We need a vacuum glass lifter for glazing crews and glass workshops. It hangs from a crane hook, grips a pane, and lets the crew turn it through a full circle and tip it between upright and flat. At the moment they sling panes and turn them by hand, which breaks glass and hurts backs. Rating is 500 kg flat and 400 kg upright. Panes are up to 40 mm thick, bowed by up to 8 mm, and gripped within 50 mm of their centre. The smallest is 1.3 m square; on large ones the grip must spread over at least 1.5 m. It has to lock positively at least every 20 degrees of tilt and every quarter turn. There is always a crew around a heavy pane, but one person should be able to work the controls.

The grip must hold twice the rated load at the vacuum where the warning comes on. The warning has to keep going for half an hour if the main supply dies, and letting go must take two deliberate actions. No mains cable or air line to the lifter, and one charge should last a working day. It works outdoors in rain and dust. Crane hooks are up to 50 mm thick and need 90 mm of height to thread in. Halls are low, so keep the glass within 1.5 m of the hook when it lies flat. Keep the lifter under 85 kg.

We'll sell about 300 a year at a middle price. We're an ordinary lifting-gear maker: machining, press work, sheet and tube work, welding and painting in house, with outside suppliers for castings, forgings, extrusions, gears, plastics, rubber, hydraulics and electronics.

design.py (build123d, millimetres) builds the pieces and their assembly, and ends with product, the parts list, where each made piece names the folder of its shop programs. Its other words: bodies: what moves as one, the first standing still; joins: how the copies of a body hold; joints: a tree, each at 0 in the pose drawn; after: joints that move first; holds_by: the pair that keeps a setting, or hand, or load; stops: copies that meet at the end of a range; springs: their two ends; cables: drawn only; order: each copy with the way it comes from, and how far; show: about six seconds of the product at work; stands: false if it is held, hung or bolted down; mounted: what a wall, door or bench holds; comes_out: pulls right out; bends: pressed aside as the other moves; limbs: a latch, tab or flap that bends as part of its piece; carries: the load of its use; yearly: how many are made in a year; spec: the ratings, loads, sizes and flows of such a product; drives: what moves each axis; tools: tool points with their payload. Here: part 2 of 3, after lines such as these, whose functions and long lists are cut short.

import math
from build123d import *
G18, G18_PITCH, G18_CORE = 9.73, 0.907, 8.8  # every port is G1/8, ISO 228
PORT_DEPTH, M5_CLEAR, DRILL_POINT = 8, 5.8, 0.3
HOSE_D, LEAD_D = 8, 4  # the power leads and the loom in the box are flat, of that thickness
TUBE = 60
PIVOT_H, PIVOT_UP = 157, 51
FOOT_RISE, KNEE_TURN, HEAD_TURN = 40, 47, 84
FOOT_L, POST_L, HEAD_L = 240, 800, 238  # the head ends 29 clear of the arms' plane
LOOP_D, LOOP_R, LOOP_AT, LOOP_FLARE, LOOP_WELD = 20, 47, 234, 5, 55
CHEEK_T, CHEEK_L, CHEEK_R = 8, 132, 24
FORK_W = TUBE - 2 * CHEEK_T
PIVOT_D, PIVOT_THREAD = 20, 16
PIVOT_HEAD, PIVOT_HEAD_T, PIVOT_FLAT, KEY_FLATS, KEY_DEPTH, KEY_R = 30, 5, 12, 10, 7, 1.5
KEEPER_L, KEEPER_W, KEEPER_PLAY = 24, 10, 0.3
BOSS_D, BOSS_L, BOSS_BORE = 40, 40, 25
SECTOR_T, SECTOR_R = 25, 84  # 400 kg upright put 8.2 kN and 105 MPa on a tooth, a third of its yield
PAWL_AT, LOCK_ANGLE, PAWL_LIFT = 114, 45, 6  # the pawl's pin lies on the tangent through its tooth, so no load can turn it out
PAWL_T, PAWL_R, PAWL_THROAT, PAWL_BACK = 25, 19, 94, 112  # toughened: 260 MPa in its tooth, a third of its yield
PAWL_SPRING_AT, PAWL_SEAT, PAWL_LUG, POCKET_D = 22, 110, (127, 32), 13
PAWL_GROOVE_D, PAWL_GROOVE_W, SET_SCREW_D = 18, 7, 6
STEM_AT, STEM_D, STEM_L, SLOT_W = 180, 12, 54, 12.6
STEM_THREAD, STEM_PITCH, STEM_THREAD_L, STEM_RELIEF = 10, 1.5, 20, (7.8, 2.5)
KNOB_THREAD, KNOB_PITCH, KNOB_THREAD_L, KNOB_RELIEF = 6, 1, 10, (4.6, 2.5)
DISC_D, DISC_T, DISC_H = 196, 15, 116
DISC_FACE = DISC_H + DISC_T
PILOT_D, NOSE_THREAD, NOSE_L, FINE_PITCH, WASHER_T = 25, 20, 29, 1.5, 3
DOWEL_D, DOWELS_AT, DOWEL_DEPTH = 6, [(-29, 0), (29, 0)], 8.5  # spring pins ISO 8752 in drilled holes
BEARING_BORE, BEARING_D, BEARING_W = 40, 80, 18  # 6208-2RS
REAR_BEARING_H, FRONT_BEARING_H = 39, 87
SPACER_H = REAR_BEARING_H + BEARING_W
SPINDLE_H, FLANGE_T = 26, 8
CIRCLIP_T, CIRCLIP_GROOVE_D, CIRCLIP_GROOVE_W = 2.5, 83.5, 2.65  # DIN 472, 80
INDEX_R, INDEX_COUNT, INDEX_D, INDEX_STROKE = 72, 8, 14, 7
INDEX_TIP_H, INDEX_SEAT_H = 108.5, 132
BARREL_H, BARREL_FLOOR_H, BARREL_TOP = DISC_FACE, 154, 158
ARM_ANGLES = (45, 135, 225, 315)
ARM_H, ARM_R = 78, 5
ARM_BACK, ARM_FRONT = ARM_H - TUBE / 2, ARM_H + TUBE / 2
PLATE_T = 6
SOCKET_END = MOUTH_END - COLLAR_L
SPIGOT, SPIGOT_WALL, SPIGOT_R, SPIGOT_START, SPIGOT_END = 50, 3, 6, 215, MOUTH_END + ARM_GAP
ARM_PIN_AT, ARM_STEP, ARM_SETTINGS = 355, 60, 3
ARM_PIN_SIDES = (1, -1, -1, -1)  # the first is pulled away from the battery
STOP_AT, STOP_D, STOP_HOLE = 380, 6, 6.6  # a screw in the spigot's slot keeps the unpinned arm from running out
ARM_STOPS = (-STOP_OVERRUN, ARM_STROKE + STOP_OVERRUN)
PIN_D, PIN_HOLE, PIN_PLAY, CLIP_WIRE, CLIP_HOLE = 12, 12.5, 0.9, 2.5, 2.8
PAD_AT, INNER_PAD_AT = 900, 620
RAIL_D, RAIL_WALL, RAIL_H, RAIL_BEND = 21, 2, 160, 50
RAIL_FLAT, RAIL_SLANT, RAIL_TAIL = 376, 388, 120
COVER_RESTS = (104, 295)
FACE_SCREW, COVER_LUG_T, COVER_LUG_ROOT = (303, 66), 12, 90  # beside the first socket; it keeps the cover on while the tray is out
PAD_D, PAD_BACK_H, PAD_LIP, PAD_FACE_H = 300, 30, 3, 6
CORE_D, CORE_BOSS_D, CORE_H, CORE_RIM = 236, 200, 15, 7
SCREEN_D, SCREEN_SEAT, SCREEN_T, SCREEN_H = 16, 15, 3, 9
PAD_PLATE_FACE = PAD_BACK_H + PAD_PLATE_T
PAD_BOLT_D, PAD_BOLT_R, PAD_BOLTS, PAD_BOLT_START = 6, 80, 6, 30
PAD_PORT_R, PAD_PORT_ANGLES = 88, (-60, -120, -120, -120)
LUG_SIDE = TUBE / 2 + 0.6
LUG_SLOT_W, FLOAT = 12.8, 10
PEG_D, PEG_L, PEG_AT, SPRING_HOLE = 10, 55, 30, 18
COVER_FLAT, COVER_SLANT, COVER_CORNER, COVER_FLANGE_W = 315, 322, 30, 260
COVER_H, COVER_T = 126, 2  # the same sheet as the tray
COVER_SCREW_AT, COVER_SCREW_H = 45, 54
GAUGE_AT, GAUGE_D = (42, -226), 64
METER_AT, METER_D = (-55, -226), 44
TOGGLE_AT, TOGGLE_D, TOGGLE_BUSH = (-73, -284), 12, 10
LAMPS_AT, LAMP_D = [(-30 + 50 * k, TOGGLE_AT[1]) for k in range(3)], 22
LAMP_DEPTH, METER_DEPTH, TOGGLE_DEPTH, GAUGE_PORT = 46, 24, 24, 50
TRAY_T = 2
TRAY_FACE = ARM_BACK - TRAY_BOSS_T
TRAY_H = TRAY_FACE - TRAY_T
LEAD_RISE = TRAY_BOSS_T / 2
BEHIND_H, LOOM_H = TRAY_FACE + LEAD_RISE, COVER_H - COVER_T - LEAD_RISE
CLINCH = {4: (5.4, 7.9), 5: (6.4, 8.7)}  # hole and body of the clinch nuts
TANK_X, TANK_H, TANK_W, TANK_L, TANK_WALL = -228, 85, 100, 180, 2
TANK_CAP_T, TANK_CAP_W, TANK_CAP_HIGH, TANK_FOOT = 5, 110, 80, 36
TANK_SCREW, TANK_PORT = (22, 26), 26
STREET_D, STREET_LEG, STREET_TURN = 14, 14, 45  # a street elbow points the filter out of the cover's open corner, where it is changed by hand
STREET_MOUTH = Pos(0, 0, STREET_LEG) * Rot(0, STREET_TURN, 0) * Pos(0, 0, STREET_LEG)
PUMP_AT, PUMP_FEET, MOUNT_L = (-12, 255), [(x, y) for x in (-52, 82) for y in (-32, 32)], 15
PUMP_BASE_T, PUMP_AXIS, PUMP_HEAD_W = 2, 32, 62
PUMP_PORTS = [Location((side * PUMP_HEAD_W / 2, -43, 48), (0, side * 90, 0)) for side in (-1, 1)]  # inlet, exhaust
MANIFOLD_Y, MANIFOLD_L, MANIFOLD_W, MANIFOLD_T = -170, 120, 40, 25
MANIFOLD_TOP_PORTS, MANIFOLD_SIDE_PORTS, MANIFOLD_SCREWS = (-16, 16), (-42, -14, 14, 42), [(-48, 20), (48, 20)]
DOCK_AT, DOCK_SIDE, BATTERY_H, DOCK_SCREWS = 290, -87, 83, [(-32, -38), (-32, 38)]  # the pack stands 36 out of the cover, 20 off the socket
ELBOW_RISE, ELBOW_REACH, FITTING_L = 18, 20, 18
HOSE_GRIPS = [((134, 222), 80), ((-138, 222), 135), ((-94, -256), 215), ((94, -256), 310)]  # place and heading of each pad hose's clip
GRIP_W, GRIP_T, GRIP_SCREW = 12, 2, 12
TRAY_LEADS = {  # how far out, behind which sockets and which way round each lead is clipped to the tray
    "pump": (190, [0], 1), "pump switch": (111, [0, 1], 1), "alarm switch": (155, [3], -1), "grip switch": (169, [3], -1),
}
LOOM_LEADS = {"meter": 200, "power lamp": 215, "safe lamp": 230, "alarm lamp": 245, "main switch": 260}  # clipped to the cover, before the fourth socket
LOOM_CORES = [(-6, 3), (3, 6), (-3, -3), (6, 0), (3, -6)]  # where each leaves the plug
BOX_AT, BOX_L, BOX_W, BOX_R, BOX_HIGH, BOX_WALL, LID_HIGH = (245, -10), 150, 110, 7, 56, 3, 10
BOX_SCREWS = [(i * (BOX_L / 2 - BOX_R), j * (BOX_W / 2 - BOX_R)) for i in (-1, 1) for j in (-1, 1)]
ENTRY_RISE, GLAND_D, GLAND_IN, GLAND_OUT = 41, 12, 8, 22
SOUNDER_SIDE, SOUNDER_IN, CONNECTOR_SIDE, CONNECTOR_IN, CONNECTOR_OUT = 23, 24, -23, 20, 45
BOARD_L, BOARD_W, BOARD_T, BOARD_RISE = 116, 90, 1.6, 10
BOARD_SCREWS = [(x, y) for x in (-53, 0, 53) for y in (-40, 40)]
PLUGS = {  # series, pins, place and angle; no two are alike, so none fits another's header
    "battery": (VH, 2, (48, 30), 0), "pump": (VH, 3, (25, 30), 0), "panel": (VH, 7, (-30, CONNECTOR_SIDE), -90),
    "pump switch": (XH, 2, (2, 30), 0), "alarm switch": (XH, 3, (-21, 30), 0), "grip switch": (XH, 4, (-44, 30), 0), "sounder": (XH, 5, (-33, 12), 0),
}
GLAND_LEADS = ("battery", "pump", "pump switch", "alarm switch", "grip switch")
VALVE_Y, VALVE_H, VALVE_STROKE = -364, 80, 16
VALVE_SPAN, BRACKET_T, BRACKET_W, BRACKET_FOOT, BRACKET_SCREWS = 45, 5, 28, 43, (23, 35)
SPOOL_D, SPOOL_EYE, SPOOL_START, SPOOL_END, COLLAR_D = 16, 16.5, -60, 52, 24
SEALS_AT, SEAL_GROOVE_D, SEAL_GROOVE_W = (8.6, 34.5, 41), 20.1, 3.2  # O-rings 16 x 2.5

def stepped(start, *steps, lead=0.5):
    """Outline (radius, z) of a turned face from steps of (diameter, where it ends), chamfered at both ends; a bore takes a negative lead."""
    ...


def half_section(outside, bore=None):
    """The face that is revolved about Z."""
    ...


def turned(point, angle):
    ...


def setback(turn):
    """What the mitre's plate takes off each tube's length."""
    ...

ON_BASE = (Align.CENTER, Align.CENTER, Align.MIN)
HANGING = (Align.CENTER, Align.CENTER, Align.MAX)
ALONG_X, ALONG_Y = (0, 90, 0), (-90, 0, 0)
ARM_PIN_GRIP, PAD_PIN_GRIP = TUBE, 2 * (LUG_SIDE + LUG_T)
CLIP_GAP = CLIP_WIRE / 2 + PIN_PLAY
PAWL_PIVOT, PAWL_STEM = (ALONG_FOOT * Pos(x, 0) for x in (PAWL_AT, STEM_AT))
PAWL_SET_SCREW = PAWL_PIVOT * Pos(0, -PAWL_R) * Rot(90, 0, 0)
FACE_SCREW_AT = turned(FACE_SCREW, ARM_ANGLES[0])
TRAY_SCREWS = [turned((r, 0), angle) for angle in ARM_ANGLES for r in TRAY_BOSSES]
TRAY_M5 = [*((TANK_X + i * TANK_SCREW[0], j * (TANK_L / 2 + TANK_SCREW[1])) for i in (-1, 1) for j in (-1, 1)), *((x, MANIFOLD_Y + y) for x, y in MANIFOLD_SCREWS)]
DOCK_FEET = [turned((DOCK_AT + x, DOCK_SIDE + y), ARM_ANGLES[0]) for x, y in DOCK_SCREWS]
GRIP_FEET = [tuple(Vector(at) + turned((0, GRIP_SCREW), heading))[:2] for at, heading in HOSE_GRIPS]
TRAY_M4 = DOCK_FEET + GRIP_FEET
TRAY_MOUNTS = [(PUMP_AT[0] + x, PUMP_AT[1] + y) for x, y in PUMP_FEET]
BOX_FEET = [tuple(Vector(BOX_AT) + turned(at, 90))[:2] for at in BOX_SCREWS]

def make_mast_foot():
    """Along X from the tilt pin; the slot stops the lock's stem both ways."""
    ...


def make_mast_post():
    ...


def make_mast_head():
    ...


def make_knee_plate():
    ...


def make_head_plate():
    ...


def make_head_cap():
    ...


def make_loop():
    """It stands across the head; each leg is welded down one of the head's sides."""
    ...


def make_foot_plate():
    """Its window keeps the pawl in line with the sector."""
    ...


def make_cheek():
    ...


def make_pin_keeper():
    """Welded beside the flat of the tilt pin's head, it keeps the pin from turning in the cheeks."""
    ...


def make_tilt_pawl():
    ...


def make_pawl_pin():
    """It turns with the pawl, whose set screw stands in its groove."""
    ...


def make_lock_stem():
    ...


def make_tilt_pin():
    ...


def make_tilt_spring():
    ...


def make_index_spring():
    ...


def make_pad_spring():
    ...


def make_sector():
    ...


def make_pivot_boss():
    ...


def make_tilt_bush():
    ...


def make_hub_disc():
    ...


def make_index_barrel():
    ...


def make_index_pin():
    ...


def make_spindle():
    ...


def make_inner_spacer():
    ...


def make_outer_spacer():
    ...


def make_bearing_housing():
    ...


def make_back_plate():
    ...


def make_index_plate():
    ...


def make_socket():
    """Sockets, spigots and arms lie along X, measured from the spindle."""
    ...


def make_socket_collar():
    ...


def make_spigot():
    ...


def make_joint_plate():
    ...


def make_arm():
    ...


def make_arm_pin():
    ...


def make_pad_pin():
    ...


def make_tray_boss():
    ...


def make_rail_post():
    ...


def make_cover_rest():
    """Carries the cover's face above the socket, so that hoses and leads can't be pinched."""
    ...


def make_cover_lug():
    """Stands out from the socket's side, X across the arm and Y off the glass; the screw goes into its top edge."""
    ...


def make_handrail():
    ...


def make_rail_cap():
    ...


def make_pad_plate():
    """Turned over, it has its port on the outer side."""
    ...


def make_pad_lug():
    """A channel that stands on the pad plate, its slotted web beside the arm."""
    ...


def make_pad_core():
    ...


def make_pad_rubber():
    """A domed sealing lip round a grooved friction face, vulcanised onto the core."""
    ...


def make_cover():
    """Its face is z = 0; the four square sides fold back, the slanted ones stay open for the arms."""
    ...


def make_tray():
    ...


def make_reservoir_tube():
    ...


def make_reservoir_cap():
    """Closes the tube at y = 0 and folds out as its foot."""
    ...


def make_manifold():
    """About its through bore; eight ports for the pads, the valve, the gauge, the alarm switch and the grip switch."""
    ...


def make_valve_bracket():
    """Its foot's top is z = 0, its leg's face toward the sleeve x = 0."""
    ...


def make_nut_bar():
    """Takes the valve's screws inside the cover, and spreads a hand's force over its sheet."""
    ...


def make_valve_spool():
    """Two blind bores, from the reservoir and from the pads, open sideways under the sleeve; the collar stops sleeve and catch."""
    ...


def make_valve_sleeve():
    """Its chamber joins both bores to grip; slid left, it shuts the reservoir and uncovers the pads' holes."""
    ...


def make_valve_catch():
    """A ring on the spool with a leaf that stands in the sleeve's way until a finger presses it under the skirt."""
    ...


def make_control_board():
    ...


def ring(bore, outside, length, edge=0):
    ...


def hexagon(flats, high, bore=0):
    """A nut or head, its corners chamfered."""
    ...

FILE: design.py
def hex_bolt(d, length, flats, high):
    with BuildPart() as bolt:
        add(hexagon(flats, high))
        Cylinder(d / 2, length, align=HANGING)
    return bolt.part


def socket_screw(d, length, head, high, top):
    """A button, pan or cap screw; top is the diameter of the head's crown."""
    with BuildPart() as screw:
        revolve(half_section([(d / 2 - 0.1 * d, -length), (d / 2, 0.1 * d - length), (d / 2, 0), (head / 2, 0), (head / 2, high / 4), (0.35 * head + 0.15 * top, 0.65 * high), (top / 2, high)]), Axis.Z)
        with BuildSketch(Plane.XY.offset(high)):
            RegularPolygon(0.3 * d, 6, major_radius=False)
        extrude(amount=-0.6 * high, mode=Mode.SUBTRACT)
    return screw.part


def nylon_insert_nut(d, flats, high):
    with BuildPart() as nut:
        add(hexagon(flats, high))
        with Locations((0, 0, high)):
            Cone(0.47 * flats, 0.4 * flats, 0.3 * d, align=ON_BASE)
        Hole(d / 2)
    return nut.part


def make_set_screw():
    with BuildPart() as screw:
        revolve(half_section(stepped(PAWL_GROOVE_D / 2 - PAWL_R, (SET_SCREW_D, 0), lead=0.6)), Axis.Z)
        with BuildSketch():
            RegularPolygon(1.5, 6, major_radius=False)
        extrude(amount=-3.5, mode=Mode.SUBTRACT)
    return screw.part


def make_shaft_nut():
    with BuildPart() as nut:
        revolve(half_section([(25, 0), (28, 2), (28, 7), (25, 7), (25, 11)]), Axis.Z)
        Hole(BEARING_BORE / 2)
        with PolarLocations(28, 4):
            Box(5, 7, 11, align=ON_BASE, mode=Mode.SUBTRACT)
    return nut.part


def make_circlip():
    with BuildPart() as clip:
        with BuildSketch():
            Circle(CIRCLIP_GROOVE_D / 2)
            Circle(35, mode=Mode.SUBTRACT)
            with Locations((BEARING_D / 2, 0)):
                Rectangle(16, 14, mode=Mode.SUBTRACT)
        extrude(amount=CIRCLIP_T)
    return clip.part


def make_spring_clip():
    """Its straight leg lies along X through the pin, the other springs over it."""
    with BuildPart() as clip:
        with BuildLine() as path:
            Line((14, 0), (-22, 0))
            eye = CenterArc((-22, 5), 5, 270, -180)
            hump = CenterArc((0, 0), (PIN_D + CLIP_WIRE) / 2, 125, -70)
            Spline(eye @ 1, hump @ 0, tangents=(eye % 1, hump % 0))
            JernArc(hump @ 1, hump % 1, 6, 70)
        with BuildSketch(Plane.YZ.offset(14)):
            Circle(CLIP_WIRE / 2)
        sweep(path=path.wire())
    return clip.part


def make_ball_knob():
    with BuildPart() as knob:
        with Locations((0, 0, 8)):
            Sphere(10)
        split(bisect_by=Plane.XY)
        Cylinder(KNOB_THREAD / 2, 12, align=ON_BASE, mode=Mode.SUBTRACT)
    return knob.part


def make_star_knob():
    with BuildPart() as knob:
        Cylinder(8, 10, align=ON_BASE)
        with BuildSketch(Plane.XY.offset(10)) as star:
            Circle(17.5)
            with PolarLocations(20.5, 5):
                Circle(6.5, mode=Mode.SUBTRACT)
            fillet(star.vertices(), 3)
        extrude(amount=11)
        fillet(knob.edges().group_by(Axis.Z)[-1], 2)
        Cylinder(KNOB_THREAD / 2, 14, align=ON_BASE, mode=Mode.SUBTRACT)
    return knob.part


def port_stub(flats=14, high=9):
    """The G1/8 thread and hexagon of a fitting, its sealing face at z = 0."""
    with BuildPart() as stub:
        add(hexagon(flats, high))
        Cylinder(G18 / 2, 5, align=HANGING)
    return stub.part


def straight_fitting(length):
    with BuildPart() as fitting:
        add(port_stub())
        Cylinder(6.5, length, align=ON_BASE)
        Hole(2.75)
    return fitting.part


def angle_fitting(bowl_d, top):
    """A swivel elbow or a bowl filter, its hose socket along X."""
    with BuildPart() as fitting:
        add(port_stub())
        with Locations((0, 0, 9)):
            Cylinder(bowl_d / 2, top - 9, align=ON_BASE)
        with Locations(Location((0, 0, ELBOW_RISE), ALONG_X)):
            Cylinder(6.2, ELBOW_REACH, align=ON_BASE)
            Cylinder(2.5, ELBOW_REACH, align=ON_BASE, mode=Mode.SUBTRACT)
        with Locations((0, 0, ELBOW_RISE + 3)):
            Cylinder(2.75, 30, align=HANGING, mode=Mode.SUBTRACT)
    return fitting.part


def make_street_elbow():
    """Its male end points down from z = 0, its female end leans toward X."""
    with BuildPart() as elbow:
        with BuildLine() as path:
            FilletPolyline((0, 0, 0), (0, 0, STREET_LEG), STREET_MOUTH.position, radius=10)
        with BuildSketch():
            Circle(STREET_D / 2)
            Circle(2.75, mode=Mode.SUBTRACT)
        sweep(path=path.wire())
        add(port_stub(15, 5) - Cylinder(2.75, 10))
        with Locations(STREET_MOUTH):
            Cylinder(G18 / 2, PORT_DEPTH, align=HANGING, mode=Mode.SUBTRACT)
    return elbow.part


def make_silencer():
    with BuildPart() as silencer:
        add(port_stub(high=5))
        Cone(6.5, 4, 22, align=ON_BASE)
    return silencer.part


def make_vacuum_switch():
    with BuildPart() as switch:
        add(port_stub())
        revolve(half_section(stepped(9, (28, 22), (24, 44), lead=1)), Axis.Z)
    return switch.part


def make_pump():
    """Base, crankcase, diaphragm head with inlet and exhaust, and motor."""
    with BuildPart() as pump:
        with BuildSketch():
            with Locations((15, 0)):
                RectangleRounded(150, 80, 6)
            with Locations(*PUMP_FEET):
                Circle(2.25, mode=Mode.SUBTRACT)
        extrude(amount=PUMP_BASE_T)
        with BuildSketch(Plane.YZ):
            with Locations((0, PUMP_AXIS)):
                RectangleRounded(60, 60, 10)
        extrude(amount=27, both=True)
        with BuildSketch(Plane.XZ.offset(30)):
            with Locations((0, PUMP_AXIS + 1)):
                RectangleRounded(PUMP_HEAD_W, 60, 6)
        extrude(amount=26)
        with Locations(Location((27, 0, PUMP_AXIS), ALONG_X)):
            Cylinder(26, 82, align=ON_BASE)
        with Locations(*PUMP_PORTS):
            Cylinder(G18 / 2, PORT_DEPTH, align=HANGING, mode=Mode.SUBTRACT)
    return pump.part


def make_battery():
    """A tool pack: the block of cells, the stem that latches in the dock along -X, and the two buttons that free it."""
    with BuildPart() as battery:
        Box(68, 74, 60, align=(Align.MIN, Align.CENTER, Align.CENTER))
        fillet(battery.edges(), 6)
        with BuildSketch(Plane.YZ):
            RectangleRounded(44, 44, 14)
        extrude(amount=-52)
        with BuildSketch(Plane.XZ):
            with Locations((48, 0)):
                RectangleRounded(24, 30, 5)
        extrude(amount=38.5, both=True)
    return battery.part


def make_battery_dock():
    floor = TRAY_FACE - BATTERY_H
    with BuildPart() as dock:
        with Locations((-32, 0, floor)):
            Box(64, 54, 27 - floor, align=ON_BASE)
            Box(20, 90, 4, align=ON_BASE)
        with BuildSketch(Plane.YZ):
            RectangleRounded(44.4, 44.4, 14)
        extrude(amount=-53, mode=Mode.SUBTRACT)
        with Locations(*DOCK_SCREWS):
            Hole(2.25)
    return dock.part


def instrument(d, bezel_d, bezel_t, depth):
    """A panel instrument, its window sunk in the bezel."""
    r = bezel_d / 2
    with BuildPart() as case:
        revolve(half_section([(d / 2, -depth), (d / 2, 0), (r, 0), (r, bezel_t - 2), (r - 2, bezel_t), (r - 5, bezel_t), (r - 7, 1)]), Axis.Z)
    return case.part


def make_gauge():
    with BuildPart() as gauge:
        add(instrument(GAUGE_D, 72, 6, 28))
        with BuildSketch(Plane.XY.offset(1)):  # pointer and scale
            Circle(4)
            Polygon((3, -1), (-17, 16), (0, -3), align=None)
            with PolarLocations(25, 11, -45, 270, endpoint=True):
                Rectangle(5, 1)
        extrude(amount=1)
        Cylinder(7, GAUGE_PORT + 7, align=HANGING)
        with Locations(Location((0, 0, -GAUGE_PORT), ALONG_X)):
            Cylinder(6.2, ELBOW_REACH, align=HANGING)
    return gauge.part


def make_meter():
    with BuildPart() as meter:
        add(instrument(METER_D, 50, 4, METER_DEPTH))
        with BuildSketch(Plane.XY.offset(1)):  # bar display
            with GridLocations(2.8, 0, 10, 1):
                Rectangle(2, 8)
        extrude(amount=0.6)
    return meter.part


def make_lamp():
    with BuildPart() as lamp:
        revolve(half_section([(9, -LAMP_DEPTH), (9, -18), (LAMP_D / 2, -18), (LAMP_D / 2, 0), (14.5, 0), (14.5, 4), (13, 4), (13, 12)]), Axis.Z)
        fillet(lamp.edges().sort_by(Axis.Z)[-1], 6)
    return lamp.part


def make_toggle():
    """Goes in from behind; z = 0 is the panel's face."""
    with BuildPart() as toggle:
        with Locations((0, 0, -COVER_T)):
            Box(17, 29, TOGGLE_DEPTH, align=HANGING)
            Cylinder(TOGGLE_D / 2, TOGGLE_BUSH, align=ON_BASE)
        with Locations(Location((0, 0, 7), (-10, 0, 0))):
            Cone(2, 3, 16, align=ON_BASE)
    return toggle.part


def make_hose_clip():
    """About its hose, which runs along X; it keeps a pull on the coil away from the fitting."""
    r = HOSE_D / 2 + GRIP_T
    with BuildPart() as clip:
        with BuildSketch(Plane.YZ):
            Circle(r)
            with Locations((0, -r)):
                Rectangle(GRIP_SCREW + GRIP_W / 2, GRIP_T, align=Align.MIN)
            Circle(HOSE_D / 2, mode=Mode.SUBTRACT)
        extrude(amount=GRIP_W / 2, both=True)
        with Locations((0, GRIP_SCREW)):
            Hole(2.25)
    return clip.part


def make_lead_clip():
    """The lead runs along Y and is pushed in from above."""
    with BuildPart() as clip:
        with BuildSketch(Plane.XZ):
            Rectangle(7, LEAD_RISE + 3, align=(Align.CENTER, Align.MIN))
            with Locations((0, LEAD_RISE)):
                Circle(LEAD_D / 2, mode=Mode.SUBTRACT)
                Rectangle(LEAD_D - 1, LEAD_D, align=(Align.CENTER, Align.MIN), mode=Mode.SUBTRACT)
        extrude(amount=3, both=True)
        Box(GRIP_W, GRIP_W, GRIP_T, align=ON_BASE)
    return clip.part


def keyed_plug(name):
    """A board header with its plug in it, and the rib that keys it."""
    (pitch, width, high), pins = PLUGS[name][:2]
    with BuildPart() as plug:
        Box(pitch * (pins + 1) if pitch < 3 else pitch * pins, width, high, align=ON_BASE)
        with Locations((0, width / 2, high / 3)):
            Box(3, 1.6, high / 2, align=ON_BASE)
    return plug.part


def box_shell(high):
    """Half of the control box, open upward, with a pillar in each corner."""
    with BuildPart() as shell:
        with BuildSketch():
            RectangleRounded(BOX_L, BOX_W, BOX_R)
        extrude(amount=high)
        with BuildSketch(Plane.XY.offset(BOX_WALL)):
            Rectangle(BOX_L - 2 * BOX_WALL, BOX_W - 2 * BOX_WALL)
            with Locations(*BOX_SCREWS):
                RectangleRounded(2 * BOX_R, 2 * BOX_R, 3, mode=Mode.SUBTRACT)
        extrude(amount=high, mode=Mode.SUBTRACT)
    return shell.part


GLAND_SEATS = [Location((PLUGS[name][2][0], BOX_W / 2, ENTRY_RISE), ALONG_Y) for name in GLAND_LEADS]
SOUNDER_SEAT, CONNECTOR_SEAT = (Location((-BOX_L / 2, y, ENTRY_RISE), (0, -90, 0)) for y in (SOUNDER_SIDE, CONNECTOR_SIDE))
BOX_INSERTS = [  # thread, pitch, depth and mouth
    *((3, 0.5, 6, Location((*at, BOARD_RISE))) for at in BOARD_SCREWS),
    *((4, 0.7, 8, mouth) for at in BOX_SCREWS for mouth in (Location((*at, BOX_HIGH)), Location((*at, 0), (180, 0, 0)))),
    *((GLAND_D, 1.5, BOX_WALL, seat) for seat in GLAND_SEATS),
]


def make_control_box():
    """The screws that hold it and its lid stay outside the seal."""
    with BuildPart() as box:
        add(box_shell(BOX_HIGH))
        with Locations(*BOARD_SCREWS):
            Cylinder(4, BOARD_RISE, align=ON_BASE)
        for d, pitch, depth, mouth in BOX_INSERTS:
            with Locations(mouth):
                Cylinder(d / 2, depth, align=HANGING, mode=Mode.SUBTRACT)
        with Locations(SOUNDER_SEAT, CONNECTOR_SEAT):
            Cylinder(LAMP_D / 2 + 0.25, BOX_WALL, align=HANGING, mode=Mode.SUBTRACT)
    return box.part


def make_box_lid():
    """The gasket in its rim is left out."""
    with BuildPart() as lid:
        add(box_shell(LID_HIGH))
        with Locations(*BOX_SCREWS):
            Hole(2.25)
    return lid.part


def make_gland():
    with BuildPart() as gland:
        revolve(half_section([(GLAND_D / 2, -GLAND_IN), (GLAND_D / 2, 5.5), (8.3, 5.5), (8.3, 17), (GLAND_D / 2, GLAND_OUT)]), Axis.Z)
        add(hexagon(15, 3.5))
        Hole(LEAD_D / 2)
    return gland.part


def make_sounder():
    with BuildPart() as sounder:
        revolve(half_section([(LAMP_D / 2, -SOUNDER_IN), (LAMP_D / 2, 0), (14.5, 0), (14.5, 9), (13, 11), (3, 11), (3, 6)]), Axis.Z)
    return sounder.part


def make_panel_connector():
    """A keyed socket with its plug and the plug's coupling ring."""
    with BuildPart() as connector:
        revolve(half_section(stepped(-CONNECTOR_IN, (18, -12), (LAMP_D, 0), (28, 3), (20, 6), (29, 22), (20, CONNECTOR_OUT))), Axis.Z)
    return connector.part


# ---------------------------------------------------------------- places

HUB_Z = PAD_AT * math.sin(math.radians(ARM_ANGLES[0])) + PAD_D / 2
FLIP, TO_X, TO_Y = Rot(180, 0, 0), Rot(*ALONG_X), Rot(*ALONG_Y)
FACE = Pos(0, 0, HUB_Z) * Rot(90, 0, 0)  # X right, Y up, Z off the glass
PIVOT = Plane((0, -PIVOT_H, HUB_Z + PIVOT_UP), x_dir=(0, -1, 0), z_dir=(-1, 0, 0)).location
FOOT = PIVOT * Rot(0, 0, FOOT_RISE)
POST = FOOT * Pos(FOOT_L, 0) * Rot(0, 0, KNEE_TURN)
HEAD = POST * Pos(POST_L, 0) * Rot(0, 0, HEAD_TURN)
KNEE_PLATE, HEAD_PLATE = (tube * Pos(length - setback(turn), 0) * Rot(0, 0, turn / 2) * TO_X for tube, length, turn in ((FOOT, FOOT_L, KNEE_TURN), (POST, POST_L, HEAD_TURN)))
PAWL = FOOT * Rot(0, 0, LOCK_ANGLE)
STEM = FOOT * Pos(STEM_AT, 0, PAWL_T / 2)
INDEX = FACE * Pos(0, -INDEX_R)
ARMS = [FACE * Rot(0, 0, angle) for angle in ARM_ANGLES]
PADS = [arm * Pos(PAD_AT, 0) for arm in ARMS]
CUPS = [pad * Rot(0, 0, angle) for pad, angle in zip(PADS, PAD_PORT_ANGLES)]
PAD_PLATES = [PADS[0] * Pos(0, 0, PAD_PLATE_FACE) * Rot(0, 180, 0), *(pad * Pos(0, 0, PAD_BACK_H) for pad in PADS[1:])]
PAD_BOLT_PLACES = [pad * Rot(0, 0, PAD_BOLT_START + k * 360 / PAD_BOLTS) * Pos(PAD_BOLT_R, 0, PAD_PLATE_FACE) for pad in PADS for k in range(PAD_BOLTS)]
PEGS = [pad * Pos(side * PEG_AT, 0) for pad in PADS for side in (-1, 1)]
ARM_PINS = [arm * Pos(ARM_PIN_AT, side * ARM_PIN_GRIP / 2, ARM_H) * Rot(0, 0, 90 + 90 * side) * TO_Y for arm, side in zip(ARMS, ARM_PIN_SIDES)]
STOPS = [arm * Pos(STOP_AT, 0, TRAY_FACE) for arm in ARMS]
PAD_PINS = [pad * Pos(0, -(PAD_PIN_GRIP + PIN_PLAY) / 2, ARM_H) * TO_Y for pad in PADS]
CLIPS = [pin * Pos(0, 0, grip + CLIP_GAP) * Rot(0, 0, 90) for pins, grip in ((ARM_PINS, ARM_PIN_GRIP), (PAD_PINS, PAD_PIN_GRIP)) for pin in pins]
PANEL, PANEL_BACK = FACE * Pos(0, 0, COVER_H), FACE * Pos(0, 0, COVER_H - COVER_T)
SIDES = [FACE * Rot(0, 0, angle) * Pos(COVER_FLAT, side * COVER_SCREW_AT, COVER_SCREW_H) * TO_X for angle in range(0, 360, 90) for side in (-1, 1)]
DECK, UNDER = FACE * Pos(0, 0, TRAY_FACE), FACE * Pos(0, 0, TRAY_H)
TANK_CAPS = [DECK * Pos(TANK_X, 0) * Rot(0, 0, angle) * Pos(0, TANK_L / 2) for angle in (0, 180)]
TANK_PORTS = [cap * Pos(side * TANK_PORT, TANK_CAP_T, TANK_H - TRAY_FACE) * TO_Y for cap in TANK_CAPS for side in (-1, 1)]
FILTER = TANK_PORTS[3] * STREET_MOUTH * Rot(0, 0, 135)
FILTER_HOSE_AT = (ARMS[2].inverse() * FILTER * Pos(0, 0, ELBOW_RISE)).position.X
PUMP = DECK * Pos(*PUMP_AT, MOUNT_L)
CHECK_VALVE = PUMP * PUMP_PORTS[0]
MANIFOLD = DECK * Pos(0, MANIFOLD_Y, MANIFOLD_T / 2)
TOP_PORTS = [MANIFOLD * Pos(x, 0, MANIFOLD_T / 2) for x in MANIFOLD_TOP_PORTS]
VALVE = FACE * Pos(0, VALVE_Y, VALVE_H) * TO_X  # Z along the spool, X toward the glass
VALVE_SEAT = FACE * Pos(0, -COVER_FLAT, VALVE_H) * TO_Y
BRACKETS = [VALVE_SEAT * Rot(0, 0, angle) * Pos(-VALVE_SPAN, 0) for angle in (0, 180)]
ELBOWS = [*(pad * Pos(*turned((PAD_PORT_R, 0), angle), PAD_BACK_H) * Rot(0, 0, 180) for pad, angle in zip(PADS, PAD_PORT_ANGLES)), TANK_PORTS[0] * Rot(0, 0, 30)]
ELBOW_MOUTHS = [elbow * Pos(0, 0, ELBOW_RISE) for elbow in ELBOWS]
FITTINGS = [*(MANIFOLD * Pos(side * MANIFOLD_L / 2, 0) * Rot(0, side * 90, 0) for side in (1, -1)), *(MANIFOLD * Pos(x, -MANIFOLD_T / 2) * Rot(90, 0, 0) for x in MANIFOLD_SIDE_PORTS),
            VALVE * Pos(0, 0, SPOOL_START) * FLIP, VALVE * Pos(0, 0, SPOOL_END)]
DOCK = ARMS[0] * Pos(DOCK_AT, DOCK_SIDE, BATTERY_H)
BOX = DECK * Pos(*BOX_AT) * Rot(0, 0, 90)
LID = BOX * Pos(0, 0, BOX_HIGH + LID_HIGH)
BOARD = BOX * Pos(0, 0, BOARD_RISE)
HEADERS = {name: BOARD * Pos(*at, BOARD_T) * Rot(0, 0, angle) for name, (series, pins, at, angle) in PLUGS.items()}
GLANDS = {name: BOX * seat for name, seat in zip(GLAND_LEADS, GLAND_SEATS)}
SOUNDER, CONNECTOR = BOX * SOUNDER_SEAT, BOX * CONNECTOR_SEAT
HOSE_CLIPS = [DECK * Pos(*at, HOSE_D / 2 + GRIP_T) * Rot(0, 0, heading) for at, heading in HOSE_GRIPS]
TRAY_CLIPS = [ARMS[k] * Pos(r, 0, TRAY_FACE) for r, sockets, sense in TRAY_LEADS.values() for k in sockets]
LOOM_CLIPS = [ARMS[3] * Pos(r, 0, COVER_H - COVER_T) * FLIP for r in LOOM_LEADS.values()]


# ---------------------------------------------------------------- hoses and leads

def spot(place, x=0, y=0, z=0):
    return [round(v, 3) for v in (place * Pos(x, y, z)).position]


def way(place, x=0, y=0, z=0):
    return [round(v, 6) for v in ((place * Pos(x, y, z)).position - place.position).normalized()]


def via(place, at, heading, body="frame"):
    return [body, spot(place, *at), way(place, *heading)]


def into(place, x=0, y=0, z=0, body="frame"):
    """A cable's end that runs toward the origin of place."""
    return via(place, (x, y, z), (-x, -y, -z), body)


def out_of(place, x=0, y=0, z=0):
    return via(place, (x, y, z), (x, y, z))


def across(k, r, sense, h=BEHIND_H):
    return [via(ARMS[k], (r, side * sense * 26, h), (0, sense, 0)) for side in (-1, 1)]


def clipped(name):
    r, sockets, sense = TRAY_LEADS[name]
    return [point for k in sockets for point in across(k, r, sense)]


def gripped(k):
    return [via(HOSE_CLIPS[k], (side * GRIP_W / 2, 0, 0), (1, 0, 0)) for side in (-1, 1)]


def coil(k, start, end, turns, radius, phase):
    """The stretched coil of a spiral hose along arm k; start and end lie on its middle line."""
    count, run = round(4 * turns), Vector(end) - Vector(start)
    points = []
    for i in range(count + 1):
        y, z = turned((radius, 0), phase + 90 * i)
        heading = run / (2 * math.pi * turns) + Vector(0, -z, y)
        points.append(via(ARMS[k], Vector(start) + run * i / count + Vector(0, y, z), heading, "frame" if i < count / 2 else f"arm {k + 1}"))
    return points


def hose(*through):
    return {"d": HOSE_D, "finish": "black rubber", "through": list(through)}


def lead(*through):
    return {"d": LEAD_D, "finish": "dark grey rubber", "through": list(through)}


def from_plug(name):
    return out_of(HEADERS[name], z=PLUGS[name][0][2])


def glanded(name, *through):
    """A sheathed lead from its plug on the board, out through its gland."""
    return lead(from_plug(name), via(GLANDS[name], (0, 0, -GLAND_IN), (0, 0, 1)), out_of(GLANDS[name], z=GLAND_OUT), *through)


def loom(name, *through):
    """A lead of the cover's loom, from the panel connector's plug."""
    x, y = LOOM_CORES[list(LOOM_LEADS).index(name)]
    return lead(via(CONNECTOR, (x, y, CONNECTOR_OUT), (0, 0, 1)), via(CONNECTOR, (x, 20, CONNECTOR_OUT + 20 - y), (0, 1, 0)), *across(3, LOOM_LEADS[name], -1, LOOM_H), *through)


def to_pad(k):
    return into(ELBOW_MOUTHS[k], x=ELBOW_REACH, body=f"pad {k + 1}")


def to_panel(at, depth):
    return [via(PANEL * Pos(*at), (22, 16, -depth - 16), (-1, -0.7, 0)), into(PANEL * Pos(*at), z=-depth)]


# Supply: 12 V from the 6 Ah battery, 4.2 A running, through the board's 10 A fuse and the main switch.
#   battery J1 and pump motor J3 (4 A, relay K1): 2 x 1 mm2 each      main switch: panel plug J2, pins 1 and 2, 2 x 1 mm2
# Control rail: 12 V, 0.15 A, from that supply through a resettable 0.5 A fuse.
#   pump switch on the reservoir, closed above -66 kPa until -72: relay coil, J4, 2 x 0.25 mm2
#   alarm switch on the manifold, closed below -60 kPa: lights the safe lamp and holds the alarm off, J5, 2 x 0.25 mm2
#   battery meter, power lamp and safe lamp: J2, 20 mA each, 2 x 0.25 mm2
# Alarm rail: 45 mA from the control rail or, while the pads grip, from the board's 9 V cell, which lasts 10 hours.
#   grip switch on the manifold, closed below -10 kPa: connects the cell, J6, 2 x 0.25 mm2
#   sounder J7, and red lamp on J2 behind a resettable fuse of its own: 20 mA each, 2 x 0.25 mm2
#   They warn unless held off: on low vacuum, low battery, a blown fuse, a loose pack, a knocked switch or a broken alarm lead.
# Air: pads, manifold, slide valve, filter, reservoir, check valve, pump. Switching off vents nothing.
CABLES = [
    hose(out_of(FITTINGS[0], z=FITTING_L), *across(3, 188, 1), via(FACE, (170, 0, BEHIND_H), (0, 1, 0)), *across(0, 222, 1), *gripped(0),
         via(ARMS[0], (312, 102, 50), (1, -0.1, -0.1)), via(ARMS[0], (350, 72, 28), (0.7, -1, -0.6)), via(ARMS[0], (386, 44, 14), (1, -0.5, 0)),
         *[["frame", *point[1:]] for point in coil(0, (420, 19, 26), (560, 6, 26), 2, 17, 0)[:-1]],  # two turns behind the socket pay out the arm's stroke
         *coil(0, (560, 6, 26), (745, -58, 30), 1.5, 17, 0), via(PADS[0], (-70, -88, 52), (1, 0, 0.1), "pad 1"), to_pad(0)),
    hose(out_of(FITTINGS[1], z=FITTING_L), *across(2, 188, -1), via(FACE, (-160, 0, BEHIND_H), (0, 1, 0)), *across(1, 165, -1), via(ARMS[1], (205, -64, BEHIND_H), (1, 0, 0)), *gripped(1),
         via(ARMS[1], (315, -56, 52), (1, 0, 0)), *coil(1, (402, -64, 52), (755, -66, 56), 3.5, 24, 0), to_pad(1)),
    hose(out_of(FITTINGS[3], z=FITTING_L), via(FACE, (-46, -234, 46), (-1, -0.3, -0.1)), *gripped(2), via(FACE, (-136, -305, 58), (-0.2, -1, 0)), via(ARMS[2], (392, 152, 46), (1, 0, -0.3)),
         *coil(2, (465, 116, 46), (665, 52, 38), 1.5, 24, 180), via(ARMS[2], (706, 0, 28), (0.5, -1, 0), "arm 3"), via(ARMS[2], (748, -58, 34), (1, -0.7, 0.25), "arm 3"), to_pad(2)),
    hose(out_of(FITTINGS[5], z=FITTING_L), *gripped(3), via(FACE, (119, -296, 52), (0, -1, 0)), *coil(3, (365, -164, 52), (775, -142, 50), 4, 24, 180), to_pad(3)),
    hose(out_of(FITTINGS[2], z=FITTING_L), via(FACE, (-16, -228, 66), (1, -0.1, 0.45)), into(PANEL * Pos(*GAUGE_AT, -GAUGE_PORT), x=-ELBOW_REACH)),

    hose(out_of(FITTINGS[4], z=FITTING_L), via(FACE, (52, -252, 50), (1, -0.6, 0)), via(FACE, (94, -282, 60), (1, -1, 0.5)), via(FACE, (114, -325, VALVE_H), (0, -1, 0)), into(FITTINGS[7], z=FITTING_L)),
    hose(out_of(FITTINGS[6], z=FITTING_L), via(FACE, (-110, -328, 76), (0, 1, 0)), via(FACE, (-126, -283, 72), (-0.9, 1, -0.3)), *across(2, FILTER_HOSE_AT, -1), into(FILTER * Pos(0, 0, ELBOW_RISE), x=ELBOW_REACH)),
    hose(out_of(ELBOW_MOUTHS[4], x=ELBOW_REACH), via(ARMS[1], (230, 48, 48), (-0.2, -1, -0.45)), *across(1, 230, -1), into(CHECK_VALVE, z=2 * FITTING_L)),
    glanded("battery", via(FACE, (154, 54, 82), (0, 1, 0.2)), via(FACE, (182, 76, 88), (1, 0.3, 0.1)), via(DOCK, (-64, 0, 10), (1, 0, 0))),
    glanded("pump", *clipped("pump"), via(PUMP, (95, -26, PUMP_AXIS), (0, 1, 0))),
    glanded("pump switch", *clipped("pump switch"), via(TANK_PORTS[1], (12, 0, 30), (-1, 0, 0))),
    glanded("alarm switch", *clipped("alarm switch"), into(TOP_PORTS[0] * Pos(0, 0, 36), y=12)),
    glanded("grip switch", *clipped("grip switch"), into(TOP_PORTS[1] * Pos(0, 0, 36), x=12)),
    lead(from_plug("sounder"), into(SOUNDER, z=-SOUNDER_IN)),
    lead(from_plug("panel"), via(CONNECTOR, (0, 0, -CONNECTOR_IN - 11), (0, 0, 1)), into(CONNECTOR, z=-CONNECTOR_IN)),
    loom("meter", via(FACE, (40, -196, 88), (-1, 0, 0)), *to_panel(METER_AT, METER_DEPTH)),
    loom("power lamp", via(FACE, (80, -238, 74), (-1, -0.7, -0.5)), *to_panel(LAMPS_AT[0], LAMP_DEPTH)),
    loom("safe lamp", via(FACE, (92, -240, 80), (-1, -0.7, -0.6)), *to_panel(LAMPS_AT[1], LAMP_DEPTH)),
    loom("alarm lamp", via(FACE, (106, -256, 84), (-0.6, -0.5, -0.5)), via(FACE, (83, -274, 66), (-1, -0.7, -0.1)), into(PANEL * Pos(*LAMPS_AT[2]), z=-LAMP_DEPTH)),
    loom("main switch", via(FACE, (70, -262, 94), (-1, 0, 0)), via(FACE, (-45, -262, 82), (-1, 0, 0)), into(PANEL_BACK * Pos(*TOGGLE_AT), z=-TOGGLE_DEPTH)),
]

if __name__ == "__main__":
    cheek, bush, socket, tray_boss, rail_post, rail_cap = make_cheek(), make_tilt_bush(), make_socket(), make_tray_boss(), make_rail_post(), make_rail_cap()
    arm, spigot, arm_pin, pad_pin, clip = make_arm(), make_spigot(), make_arm_pin(), make_pad_pin(), make_spring_clip()
    collar, joint_plate, stop_screw = make_socket_collar(), make_joint_plate(), socket_screw(STOP_D, 20, 10.5, 3.3, 4.6)
    pad_plate, lug, core, rubber, pad_spring = make_pad_plate(), make_pad_lug(), make_pad_core(), make_pad_rubber(), make_pad_spring()
    cover_rest, tank_cap, bracket, lamp, vacuum_switch = make_cover_rest(), make_reservoir_cap(), make_valve_bracket(), make_lamp(), make_vacuum_switch()
    inner_ring, outer_ring = ring(BEARING_BORE, 60, BEARING_W, 1), ring(60.1, BEARING_D, BEARING_W, 1)
    elbow, fitting, seal = angle_fitting(13.5, 25), straight_fitting(FITTING_L), Torus(9.25, 1.25)
    pad_bolt, pad_washer, peg, screen = hex_bolt(PAD_BOLT_D, 16, 10, 4), ring(6.4, 12, 1.6), ring(6, PEG_D, PEG_L, 0.6), ring(0, SCREEN_D, SCREEN_T)
    dowel, hose_clip, lead_clip, tray_screw = ring(3.6, DOWEL_D, 2 * FLANGE_T, 0.4), make_hose_clip(), make_lead_clip(), socket_screw(6, 8, 10.5, 3.3, 4.6)
    cover_screw, button_screw, bracket_screw = (socket_screw(5, length, 9.5, 2.75, 3.8) for length in (8, 10, 12))
    mount_screw, dock_screw = (socket_screw(4, length, 7.6, 2.2, 3.1) for length in (6, 8))
    manifold_screw, board_screw, lid_screw = socket_screw(5, 30, 8.5, 5, 7.7), socket_screw(3, 6, 5.6, 2.4, 3.2), socket_screw(4, 16, 8, 3.1, 4.9)
    clinch = {d: ring(d, body, 2) + Pos(0, 0, -0.9) * ring(d, hole, 0.9) for d, (hole, body) in CLINCH.items()}
    mount, lamp_nut, gland = ring(4, 15, MOUNT_L), hexagon(27, 6, LAMP_D), make_gland()
    assembly = Compound(children=[
        POST * make_mast_post(),  # Mast post-1
        FOOT * make_mast_foot(),  # Mast foot-1
        HEAD * make_mast_head(),  # Mast head-1
        HEAD * Pos(HEAD_L, 0) * TO_X * make_head_cap(),  # Head cap-1
        KNEE_PLATE * make_knee_plate(),  # Knee plate-1
        HEAD_PLATE * make_head_plate(),  # Head plate-1
        HEAD * Pos(LOOP_AT, 0) * FLIP * TO_X * make_loop(),  # Loop-1
        FOOT * Pos(CHEEK_L, 0) * TO_X * make_foot_plate(),  # Foot plate-1
        *[FOOT * Pos(0, 0, z) * cheek for z in (-TUBE / 2, FORK_W / 2)],  # Cheek
        FOOT * Pos(PIVOT_FLAT + KEEPER_PLAY + KEEPER_W / 2, 0, -TUBE / 2 - PIVOT_HEAD_T) * make_pin_keeper(),  # Pin keeper-1
        PAWL * make_tilt_pawl(),  # Tilt pawl-1
        PAWL * PAWL_PIVOT * make_pawl_pin(),  # Pawl pin-1
        PAWL * PAWL_SET_SCREW * make_set_screw(),  # Pawl screw-1
        FOOT * Pos(PAWL_SEAT, PAWL_SPRING_AT) * TO_X * make_tilt_spring(),  # Tilt spring-1
        STEM * make_lock_stem(),  # Lock stem-1
        STEM * Pos(0, 0, STEM_L) * make_ball_knob(),  # Ball knob-1
        FOOT * Pos(0, 0, -TUBE / 2) * make_tilt_pin(),  # Tilt pin-1
        PIVOT * Pos(0, 0, TUBE / 2) * ring(17, 30, WASHER_T),  # Pivot washer-1
        PIVOT * Pos(0, 0, TUBE / 2 + WASHER_T) * nylon_insert_nut(PIVOT_THREAD, 24, 14.8),  # Pivot nut-1
        FACE * Pos(0, 0, DISC_H) * make_hub_disc(),  # Hub disc-1
        PIVOT * Pos(0, 0, -SECTOR_T / 2) * make_sector(),  # Sector-1
        PIVOT * Pos(0, 0, -BOSS_L / 2) * make_pivot_boss(),  # Pivot boss-1
        *[PIVOT * Rot(angle, 0, 0) * Pos(0, 0, -BOSS_L / 2) * bush for angle in (0, 180)],  # Tilt bush
        INDEX * make_index_barrel(),  # Index barrel-1
        INDEX * make_index_pin(),  # Index pin-1
        INDEX * Pos(0, 0, INDEX_SEAT_H) * make_index_spring(),  # Index spring-1
        INDEX * Pos(0, 0, BARREL_TOP) * make_star_knob(),  # Star knob-1
        FACE * make_spindle(),  # Spindle-1
        *[FACE * Pos(*at, DISC_H - FLANGE_T) * dowel for at in DOWELS_AT],  # Spindle dowel
        FACE * Pos(0, 0, DISC_FACE) * ring(21, 40, WASHER_T),  # Hub washer-1
        FACE * Pos(0, 0, DISC_FACE + WASHER_T) * nylon_insert_nut(NOSE_THREAD, 30, 18),  # Hub nut-1
        *[FACE * Pos(0, 0, h) * inner_ring for h in (FRONT_BEARING_H, REAR_BEARING_H)],  # Bearing inner ring
        *[FACE * Pos(0, 0, h) * outer_ring for h in (FRONT_BEARING_H, REAR_BEARING_H)],  # Bearing outer ring
        FACE * Pos(0, 0, SPACER_H) * make_inner_spacer(),  # Inner spacer-1
        FACE * Pos(0, 0, SPACER_H) * make_outer_spacer(),  # Outer spacer-1
        FACE * Pos(0, 0, REAR_BEARING_H) * FLIP * make_circlip(),  # Circlip-1
        FACE * Pos(0, 0, REAR_BEARING_H) * FLIP * make_shaft_nut(),  # Shaft nut-1
        FACE * make_bearing_housing(),  # Bearing housing-1
        FACE * Pos(0, 0, ARM_FRONT) * make_index_plate(),  # Index plate-1
        FACE * Pos(0, 0, ARM_BACK - PLATE_T) * make_back_plate(),  # Back plate-1
        *[place * Pos(0, 0, ARM_H) * socket for place in ARMS],  # Socket
        *[place * Pos(SOCKET_END, 0, ARM_H) * TO_X * collar for place in ARMS],  # Socket collar
        *[DECK * Pos(*at) * tray_boss for at in TRAY_SCREWS],  # Tray boss
        *[place * tray_boss for place in STOPS],  # Stop boss
        *[place * FLIP * stop_screw for place in STOPS],  # Stop screw
        ARMS[0] * Pos(FACE_SCREW[0] - COVER_LUG_T / 2, 0) * Plane.YZ.location * make_cover_lug(),  # Cover lug-1
        *[place * Pos(RAIL_SLANT - PLATE_T / 2, 0, ARM_FRONT) * Plane.YZ.location * rail_post for place in ARMS],  # Rail post
        *[place * Pos(r, 0, ARM_FRONT) * Plane.YZ.location * cover_rest for place in ARMS for r in COVER_RESTS],  # Cover rest
        FACE * Pos(0, 0, RAIL_H) * make_handrail(),  # Handrail-1
        *[place * Pos(RAIL_SLANT, side * RAIL_TAIL, RAIL_H) * Rot(-90 * side, 0, 0) * rail_cap for place, side in ((ARMS[2], 1), (ARMS[3], -1))],  # Rail cap
        *[place * Pos(0, 0, ARM_H) * arm for place in ARMS],  # Arm
        *[place * Pos(SPIGOT_END, 0, ARM_H) * TO_X * joint_plate for place in ARMS],  # Joint plate
        *[place * Pos(0, 0, ARM_H) * spigot for place in ARMS],  # Spigot
        *[place * arm_pin for place in ARM_PINS],  # Arm pin
        *[place * pad_pin for place in PAD_PINS],  # Pad pin
        *[place * clip for place in CLIPS],  # Spring clip
        *[place * pad_plate for place in PAD_PLATES],  # Pad plate
        *[place * Rot(0, 0, angle) * Pos(0, LUG_SIDE, PAD_PLATE_FACE) * lug for place in PADS for angle in (0, 180)],  # Pad lug
        *[place * Pos(0, 0, PAD_BACK_H) * peg for place in PEGS],  # Spring peg
        *[place * Pos(0, 0, PAD_PLATE_FACE) * pad_spring for place in PEGS],  # Pad spring
        *[place * Pos(0, 0, CORE_H) * core for place in CUPS],  # Pad core
        *[place * rubber for place in CUPS],  # Pad rubber
        *[place * Pos(PAD_PORT_R, 0, SCREEN_H) * screen for place in CUPS],  # Pad screen
        *[place * pad_washer for place in PAD_BOLT_PLACES],  # Pad washer
        *[place * Pos(0, 0, 1.6) * pad_bolt for place in PAD_BOLT_PLACES],  # Pad bolt
        UNDER * make_tray(),  # Tray-1
        *[UNDER * Pos(*at) * FLIP * tray_screw for at in TRAY_SCREWS],  # Tray screw
        *[UNDER * Pos(*at) * FLIP * clinch[5] for at in TRAY_M5],  # Clinch nut M5
        *[place * Pos(0, 0, -COVER_T - TRAY_T) * FLIP * clinch[5] for place in SIDES],  # Clinch nut M5
        *[UNDER * Pos(*at) * FLIP * clinch[4] for at in TRAY_M4],  # Clinch nut M4
        FACE * Pos(TANK_X, 0, TANK_H) * Rot(0, 0, 90) * make_reservoir_tube(),  # Reservoir tube-1
        *[place * tank_cap for place in TANK_CAPS],  # Reservoir cap
        *[DECK * Pos(*at, TANK_CAP_T) * button_screw for at in TRAY_M5[:4]],  # Button screw
        TANK_PORTS[3] * make_street_elbow(),  # Street elbow-1
        FILTER * angle_fitting(28, 46),  # Filter-1
        TANK_PORTS[2] * port_stub(high=5),  # Drain screw-1
        *[place * vacuum_switch for place in (TANK_PORTS[1], *TOP_PORTS)],  # Vacuum switch
        PUMP * make_pump(),  # Pump-1
        CHECK_VALVE * straight_fitting(2 * FITTING_L),  # Check valve-1
        PUMP * PUMP_PORTS[1] * make_silencer(),  # Exhaust silencer-1
        *[DECK * Pos(*at) * mount for at in TRAY_MOUNTS],  # Pump mount
        *[UNDER * Pos(*at) * FLIP * mount_screw for at in TRAY_MOUNTS],  # Mount screw
        *[PUMP * Pos(*at, PUMP_BASE_T) * mount_screw for at in PUMP_FEET],  # Mount screw
        MANIFOLD * make_manifold(),  # Manifold-1
        *[MANIFOLD * Pos(*at, MANIFOLD_T / 2) * manifold_screw for at in MANIFOLD_SCREWS],  # Manifold screw
        *[place * elbow for place in ELBOWS],  # Elbow
        *[place * fitting for place in FITTINGS],  # Straight fitting
        DOCK * make_battery_dock(),  # Battery dock-1
        DOCK * make_battery(),  # Battery-1
        *[DECK * Pos(*at, 4) * dock_screw for at in DOCK_FEET],  # Dock screw
        *[place * hose_clip for place in HOSE_CLIPS],  # Hose clip
        *[DECK * Pos(*at, GRIP_T) * mount_screw for at in GRIP_FEET],  # Mount screw
        *[place * lead_clip for place in TRAY_CLIPS + LOOM_CLIPS],  # Lead clip
        BOX * make_control_box(),  # Control box-1
        *[UNDER * Pos(*at) * FLIP * dock_screw for at in BOX_FEET],  # Box screw
        LID * FLIP * make_box_lid(),  # Box lid-1
        *[LID * Pos(*at) * lid_screw for at in BOX_SCREWS],  # Lid screw
        *[place * gland for place in GLANDS.values()],  # Gland
        SOUNDER * make_sounder(),  # Sounder-1
        CONNECTOR * make_panel_connector(),  # Panel connector-1
        BOARD * make_control_board(),  # Control board-1
        *[BOARD * Pos(*at, BOARD_T) * board_screw for at in BOARD_SCREWS],  # Board screw
        HEADERS["battery"] * keyed_plug("battery"),  # Power plug-1
        HEADERS["pump"] * keyed_plug("pump"),  # Pump plug-1
        HEADERS["panel"] * keyed_plug("panel"),  # Panel plug-1
        HEADERS["pump switch"] * keyed_plug("pump switch"),  # Signal plug-1
        HEADERS["alarm switch"] * keyed_plug("alarm switch"),  # Alarm plug-1
        HEADERS["grip switch"] * keyed_plug("grip switch"),  # Grip plug-1
        HEADERS["sounder"] * keyed_plug("sounder"),  # Sounder plug-1
        PANEL * make_cover(),  # Cover-1
        *[place * cover_screw for place in SIDES],  # Cover screw
        PANEL * Pos(*FACE_SCREW_AT) * button_screw,  # Face screw-1
        PANEL * Pos(*GAUGE_AT) * make_gauge(),  # Vacuum gauge-1
        PANEL_BACK * Pos(*GAUGE_AT) * FLIP * ring(GAUGE_D, 74, 8),  # Gauge ring-1
        PANEL * Pos(*METER_AT) * make_meter(),  # Battery meter-1
        PANEL_BACK * Pos(*METER_AT) * FLIP * ring(METER_D, 54, 8),  # Meter ring-1
        *[PANEL * Pos(*at) * lamp for at in LAMPS_AT[:2]],  # Green lamp
        PANEL * Pos(*LAMPS_AT[2]) * lamp,  # Red lamp-1
        *[PANEL_BACK * Pos(*at) * FLIP * lamp_nut for at in LAMPS_AT],  # Panel nut
        *[place * Pos(0, 0, -BOX_WALL) * FLIP * lamp_nut for place in (SOUNDER, CONNECTOR)],  # Panel nut
        PANEL * Pos(*TOGGLE_AT) * make_toggle(),  # Main switch-1
        PANEL * Pos(*TOGGLE_AT) * hexagon(16, 3, TOGGLE_D),  # Toggle nut-1
        *[place * bracket for place in BRACKETS],  # Valve bracket
        VALVE_SEAT * Pos(0, 0, COVER_T) * make_nut_bar(),  # Nut bar-1
        *[place * Pos(-x, 0, -BRACKET_T) * FLIP * bracket_screw for place in BRACKETS for x in BRACKET_SCREWS],  # Bracket screw
        VALVE * make_valve_spool(),  # Valve spool-1
        VALVE * make_valve_sleeve(),  # Valve sleeve-1
        *[VALVE * Pos(0, 0, z) * seal for z in SEALS_AT],  # Valve seal
        VALVE * Pos(0, 0, -VALVE_SPAN) * make_valve_catch(),  # Valve catch-1
        VALVE * Pos(0, 0, -VALVE_SPAN - BRACKET_T) * FLIP * hexagon(24, 8, SPOOL_D),  # Valve nut-1
    ])


# ---------------------------------------------------------------- product

ORANGE, ZINC = "#f59b14 paint", "zinc steel"
S235, S355, ALLOY, ALUMINIUM = "mild steel S235", "structural steel S355", "alloy steel 42CrMo4", "aluminium 6061-T6"
FRONT, BACK, LEFT, RIGHT, UP, DOWN = [0, -1, 0], [0, 1, 0], [-1, 0, 0], [1, 0, 0], [0, 0, 1], [0, 0, -1]
FOUR = (1, 2, 3, 4)
CLIP_PULL, PIN_PULL = 50, TUBE + 12


def made(material, finish, *names, **more):
    return {name: {"folder": name.lower().replace(" ", "_"), "material": material, "finish": finish, **more} for name in names}


def bought(what, material, finish, grams, *threads, **more):
    return {"bought": what, "material": material, "finish": finish, "grams": grams, "threads": list(threads), **more}


def thread(male, d, pitch, start, end, place=Location()):
    return {"male": male, "d": d, "pitch": pitch, "from": spot(place, z=start), "to": spot(place, z=end)}


def copies(name, last, first=1):
    return [f"{name}-{k}" for k in range(first, last + 1)]


def share(name, each, k):
    """The copies that belong to the k-th of several like groups."""
    return copies(name, each * k, each * (k - 1) + 1)


def put(what, come=None, travel=None, **more):
    return {"put": [what] if isinstance(what, str) else what, **({"from": come, "travel": travel} if come else {}), **more}


def group(name, *steps):
    return {"group": name, "steps": list(steps)}


def arm_joints(k):
    """Pull the clip, then the pin, and the arm slides to another hole; it comes off only without its stop screw."""
    arm, pin = ARMS[k - 1], ARM_PINS[k - 1]
    return [
        # the clip springs over the pin and takes a firm pull
        {"name": f"clip {k}", "type": "slide", "on": f"arm pin {k}", "moves": f"clip {k}", "at": spot(CLIPS[k - 1]), "axis": way(CLIPS[k - 1], x=-1), "range": [0, CLIP_PULL], "loose": True},
        {"name": f"arm pin {k}", "type": "slide", "on": "frame", "moves": f"arm pin {k}", "at": spot(pin), "axis": way(pin, z=-1), "range": [0, PIN_PULL], "comes_out": True,
         "holds_by": [f"Spring clip-{k}", f"Socket-{k}"]},
        {"name": f"arm {k}", "type": "slide", "on": "frame", "moves": f"arm {k}", "at": spot(arm, ARM_PIN_AT, 0, ARM_H), "axis": way(arm, x=1), "range": list(ARM_STOPS),
         "after": {f"arm pin {k}": PIN_PULL}, "holds_by": [f"Arm pin-{k}", f"Spigot-{k}"]},
        # the pad also rocks some 3 degrees on its pin, and is unpinned to come off or to move to the inner seat
        {"name": f"float {k}", "type": "slide", "on": f"arm {k}", "moves": f"pad {k}", "at": spot(PADS[k - 1], z=ARM_H), "axis": FRONT, "range": [0, FLOAT]},
    ]


def arm_steps(k):
    arm = ARMS[k - 1]
    return [
        # the rubber is pressed and vulcanised onto the blasted and primed core in its mould
        group(f"cup {k}", put(f"Pad core-{k}"), put(f"Pad rubber-{k}", in_place="poured"), put(f"Pad screen-{k}", BACK, 20)),
        group(f"pad {k}", put(f"Pad plate-{k}"), put(share("Pad lug", 2, k), FRONT, 20), put(share("Spring peg", 2, k), FRONT, 70), put(f"@cup {k}", BACK, 20),
              put(share("Pad washer", 6, k), FRONT, 70), put(share("Pad bolt", 6, k), FRONT, 90), put(share("Pad spring", 2, k), FRONT, 70), put(f"Elbow-{k}", FRONT, 80)),
        group(f"arm {k}", put(f"Arm-{k}"), put(f"Joint plate-{k}", way(arm, x=-1), 20), put(f"Spigot-{k}", way(arm, x=-1), 20), put(f"@pad {k}", BACK, 80),
              put(f"Pad pin-{k}", way(arm, y=-1), 150), put(f"Spring clip-{k + 4}", FRONT, 50)),
        put(f"@arm {k}", way(arm, x=1), 360), put(f"Stop screw-{k}", BACK, 30), put(f"Arm pin-{k}", way(ARM_PINS[k - 1], z=-1), 80), put(f"Spring clip-{k}", FRONT, 50),
    ]


PORT_THREAD = thread(True, G18, G18_PITCH, 0, -5)
HEADER_COPIES = ["Power plug-1", "Pump plug-1", "Panel plug-1", "Signal plug-1", "Alarm plug-1", "Grip plug-1", "Sounder plug-1"]
TRAY_CLIP_COPIES, LOOM_CLIP_COPIES = copies("Lead clip", len(TRAY_CLIPS)), copies("Lead clip", len(TRAY_CLIPS + LOOM_CLIPS), len(TRAY_CLIPS) + 1)
ENCLOSURE = "polycarbonate enclosure IP65 150x110x66 with gasket, inserts and M12 entries"
BEARING, PACK = "ball bearing 6208-2RS C3 40x80x18", "lithium-ion tool battery 12 V 6 Ah with protection, thermistor and latching dock"

product = {
    "name": "Vacuum glass lifter, 500 kg, cordless",
    "yearly": 300,
    "pieces": {
        **made(S355, ORANGE, "Mast post", "Mast foot", "Mast head", "Head cap", "Loop", "Foot plate", "Cheek", "Knee plate", "Head plate", "Pin keeper", "Hub disc", "Sector", "Pivot boss",
               "Index barrel", "Bearing housing", "Index plate", "Back plate", "Socket collar", "Tray boss", "Rail post", "Cover rest", "Cover lug", "Arm", "Joint plate", "Spigot"),
        **made(S355, ORANGE, "Stop boss", folder="tray_boss"),
        **made("structural steel S420", ORANGE, "Socket"),  # two opposite pads alone put 190 MPa on its root
        **made(S235, ORANGE, "Handrail", "Rail cap", "Pad plate", "Pad lug", "Reservoir tube", "Reservoir cap", "Valve bracket", "Nut bar"),
        **made("aluminium 5052-H32", ORANGE, "Cover", "Tray"),
        **made(ALLOY, ORANGE, "Tilt pin", "Pawl pin"),
        **made(ALLOY, ZINC, "Index pin", "Spindle", "Arm pin", "Pad pin"),
        **made(ALLOY, ORANGE, "Tilt pawl", threads=[thread(False, STEM_THREAD, STEM_PITCH, -PAWL_T / 2, PAWL_T / 2, PAWL_STEM)]),
        **made(ALLOY, ZINC, "Lock stem", threads=[thread(True, STEM_THREAD, STEM_PITCH, -STEM_RELIEF[1], -STEM_THREAD_L),
                                                  thread(True, KNOB_THREAD, KNOB_PITCH, STEM_L + KNOB_RELIEF[1], STEM_L + KNOB_THREAD_L)]),
        **made(S355, "blackened steel", "Inner spacer", "Outer spacer"),
        **made("phosphor bronze", "bronze", "Tilt bush"),
        **made("spring steel", "blackened steel", "Tilt spring", "Index spring", "Pad spring"),
        **made(ALUMINIUM, "aluminium", "Pad core", "Manifold"),
        **made("rubber EPDM", "black rubber", "Pad rubber"),
        **made("brass C360", "brass", "Valve spool"),
        **made(ALUMINIUM, "black anodised", "Valve sleeve"),
        **made("stainless spring steel 301", "stainless steel", "Valve catch"),
        **made("FR4", "green plastic", "Control board"),
        **{name: {"bought": what} for name, what in {
            "Pivot washer": "ISO7089 M16", "Pivot nut": "ISO7040 M16", "Hub nut": "ISO10511 M20x1.5", "Cover screw": "ISO7380 M5x8",
            "Pad washer": "ISO7089 M6", "Pad bolt": "ISO4017 M6x16", "Tray screw": "ISO7380 M6x8", "Button screw": "ISO7380 M5x10",
            "Bracket screw": "ISO7380 M5x12", "Mount screw": "ISO7380 M4x6", "Dock screw": "ISO7380 M4x8", "Manifold screw": "ISO4762 M5x30", "Board screw": "ISO7045 M3x6",
            "Clinch nut M5": "CLINCH M5", "Clinch nut M4": "CLINCH M4", "Valve seal": "ORING 16x2.5", "Valve nut": "ISO4035 M16x1.5",
            "Pawl screw": "ISO4026 M6x10", "Stop screw": "ISO7380 M6x20", "Face screw": "ISO7380 M5x10", "Box screw": "ISO7380 M4x8", "Lid screw": "ISO7045 M4x16", "Gland": "GLAND M12"}.items()},
        "Hub washer": bought("plain washer NF E 25-513 M, 21x40x3", "steel", ZINC, 21),
        "Spindle dowel": bought("spring pin ISO 8752 6x16", "spring steel", "blackened steel", 2.3),
        "Spring peg": bought("spring pin ISO 8752 10x55", "spring steel", ZINC, 21),
        "Hose clip": bought("rubber-lined P-clip for 8 mm hose, 12 mm band", "steel", ZINC, 5),
        "Lead clip": bought("self-adhesive cable clip for 4 mm cable", "PA6", "black plastic", 1),
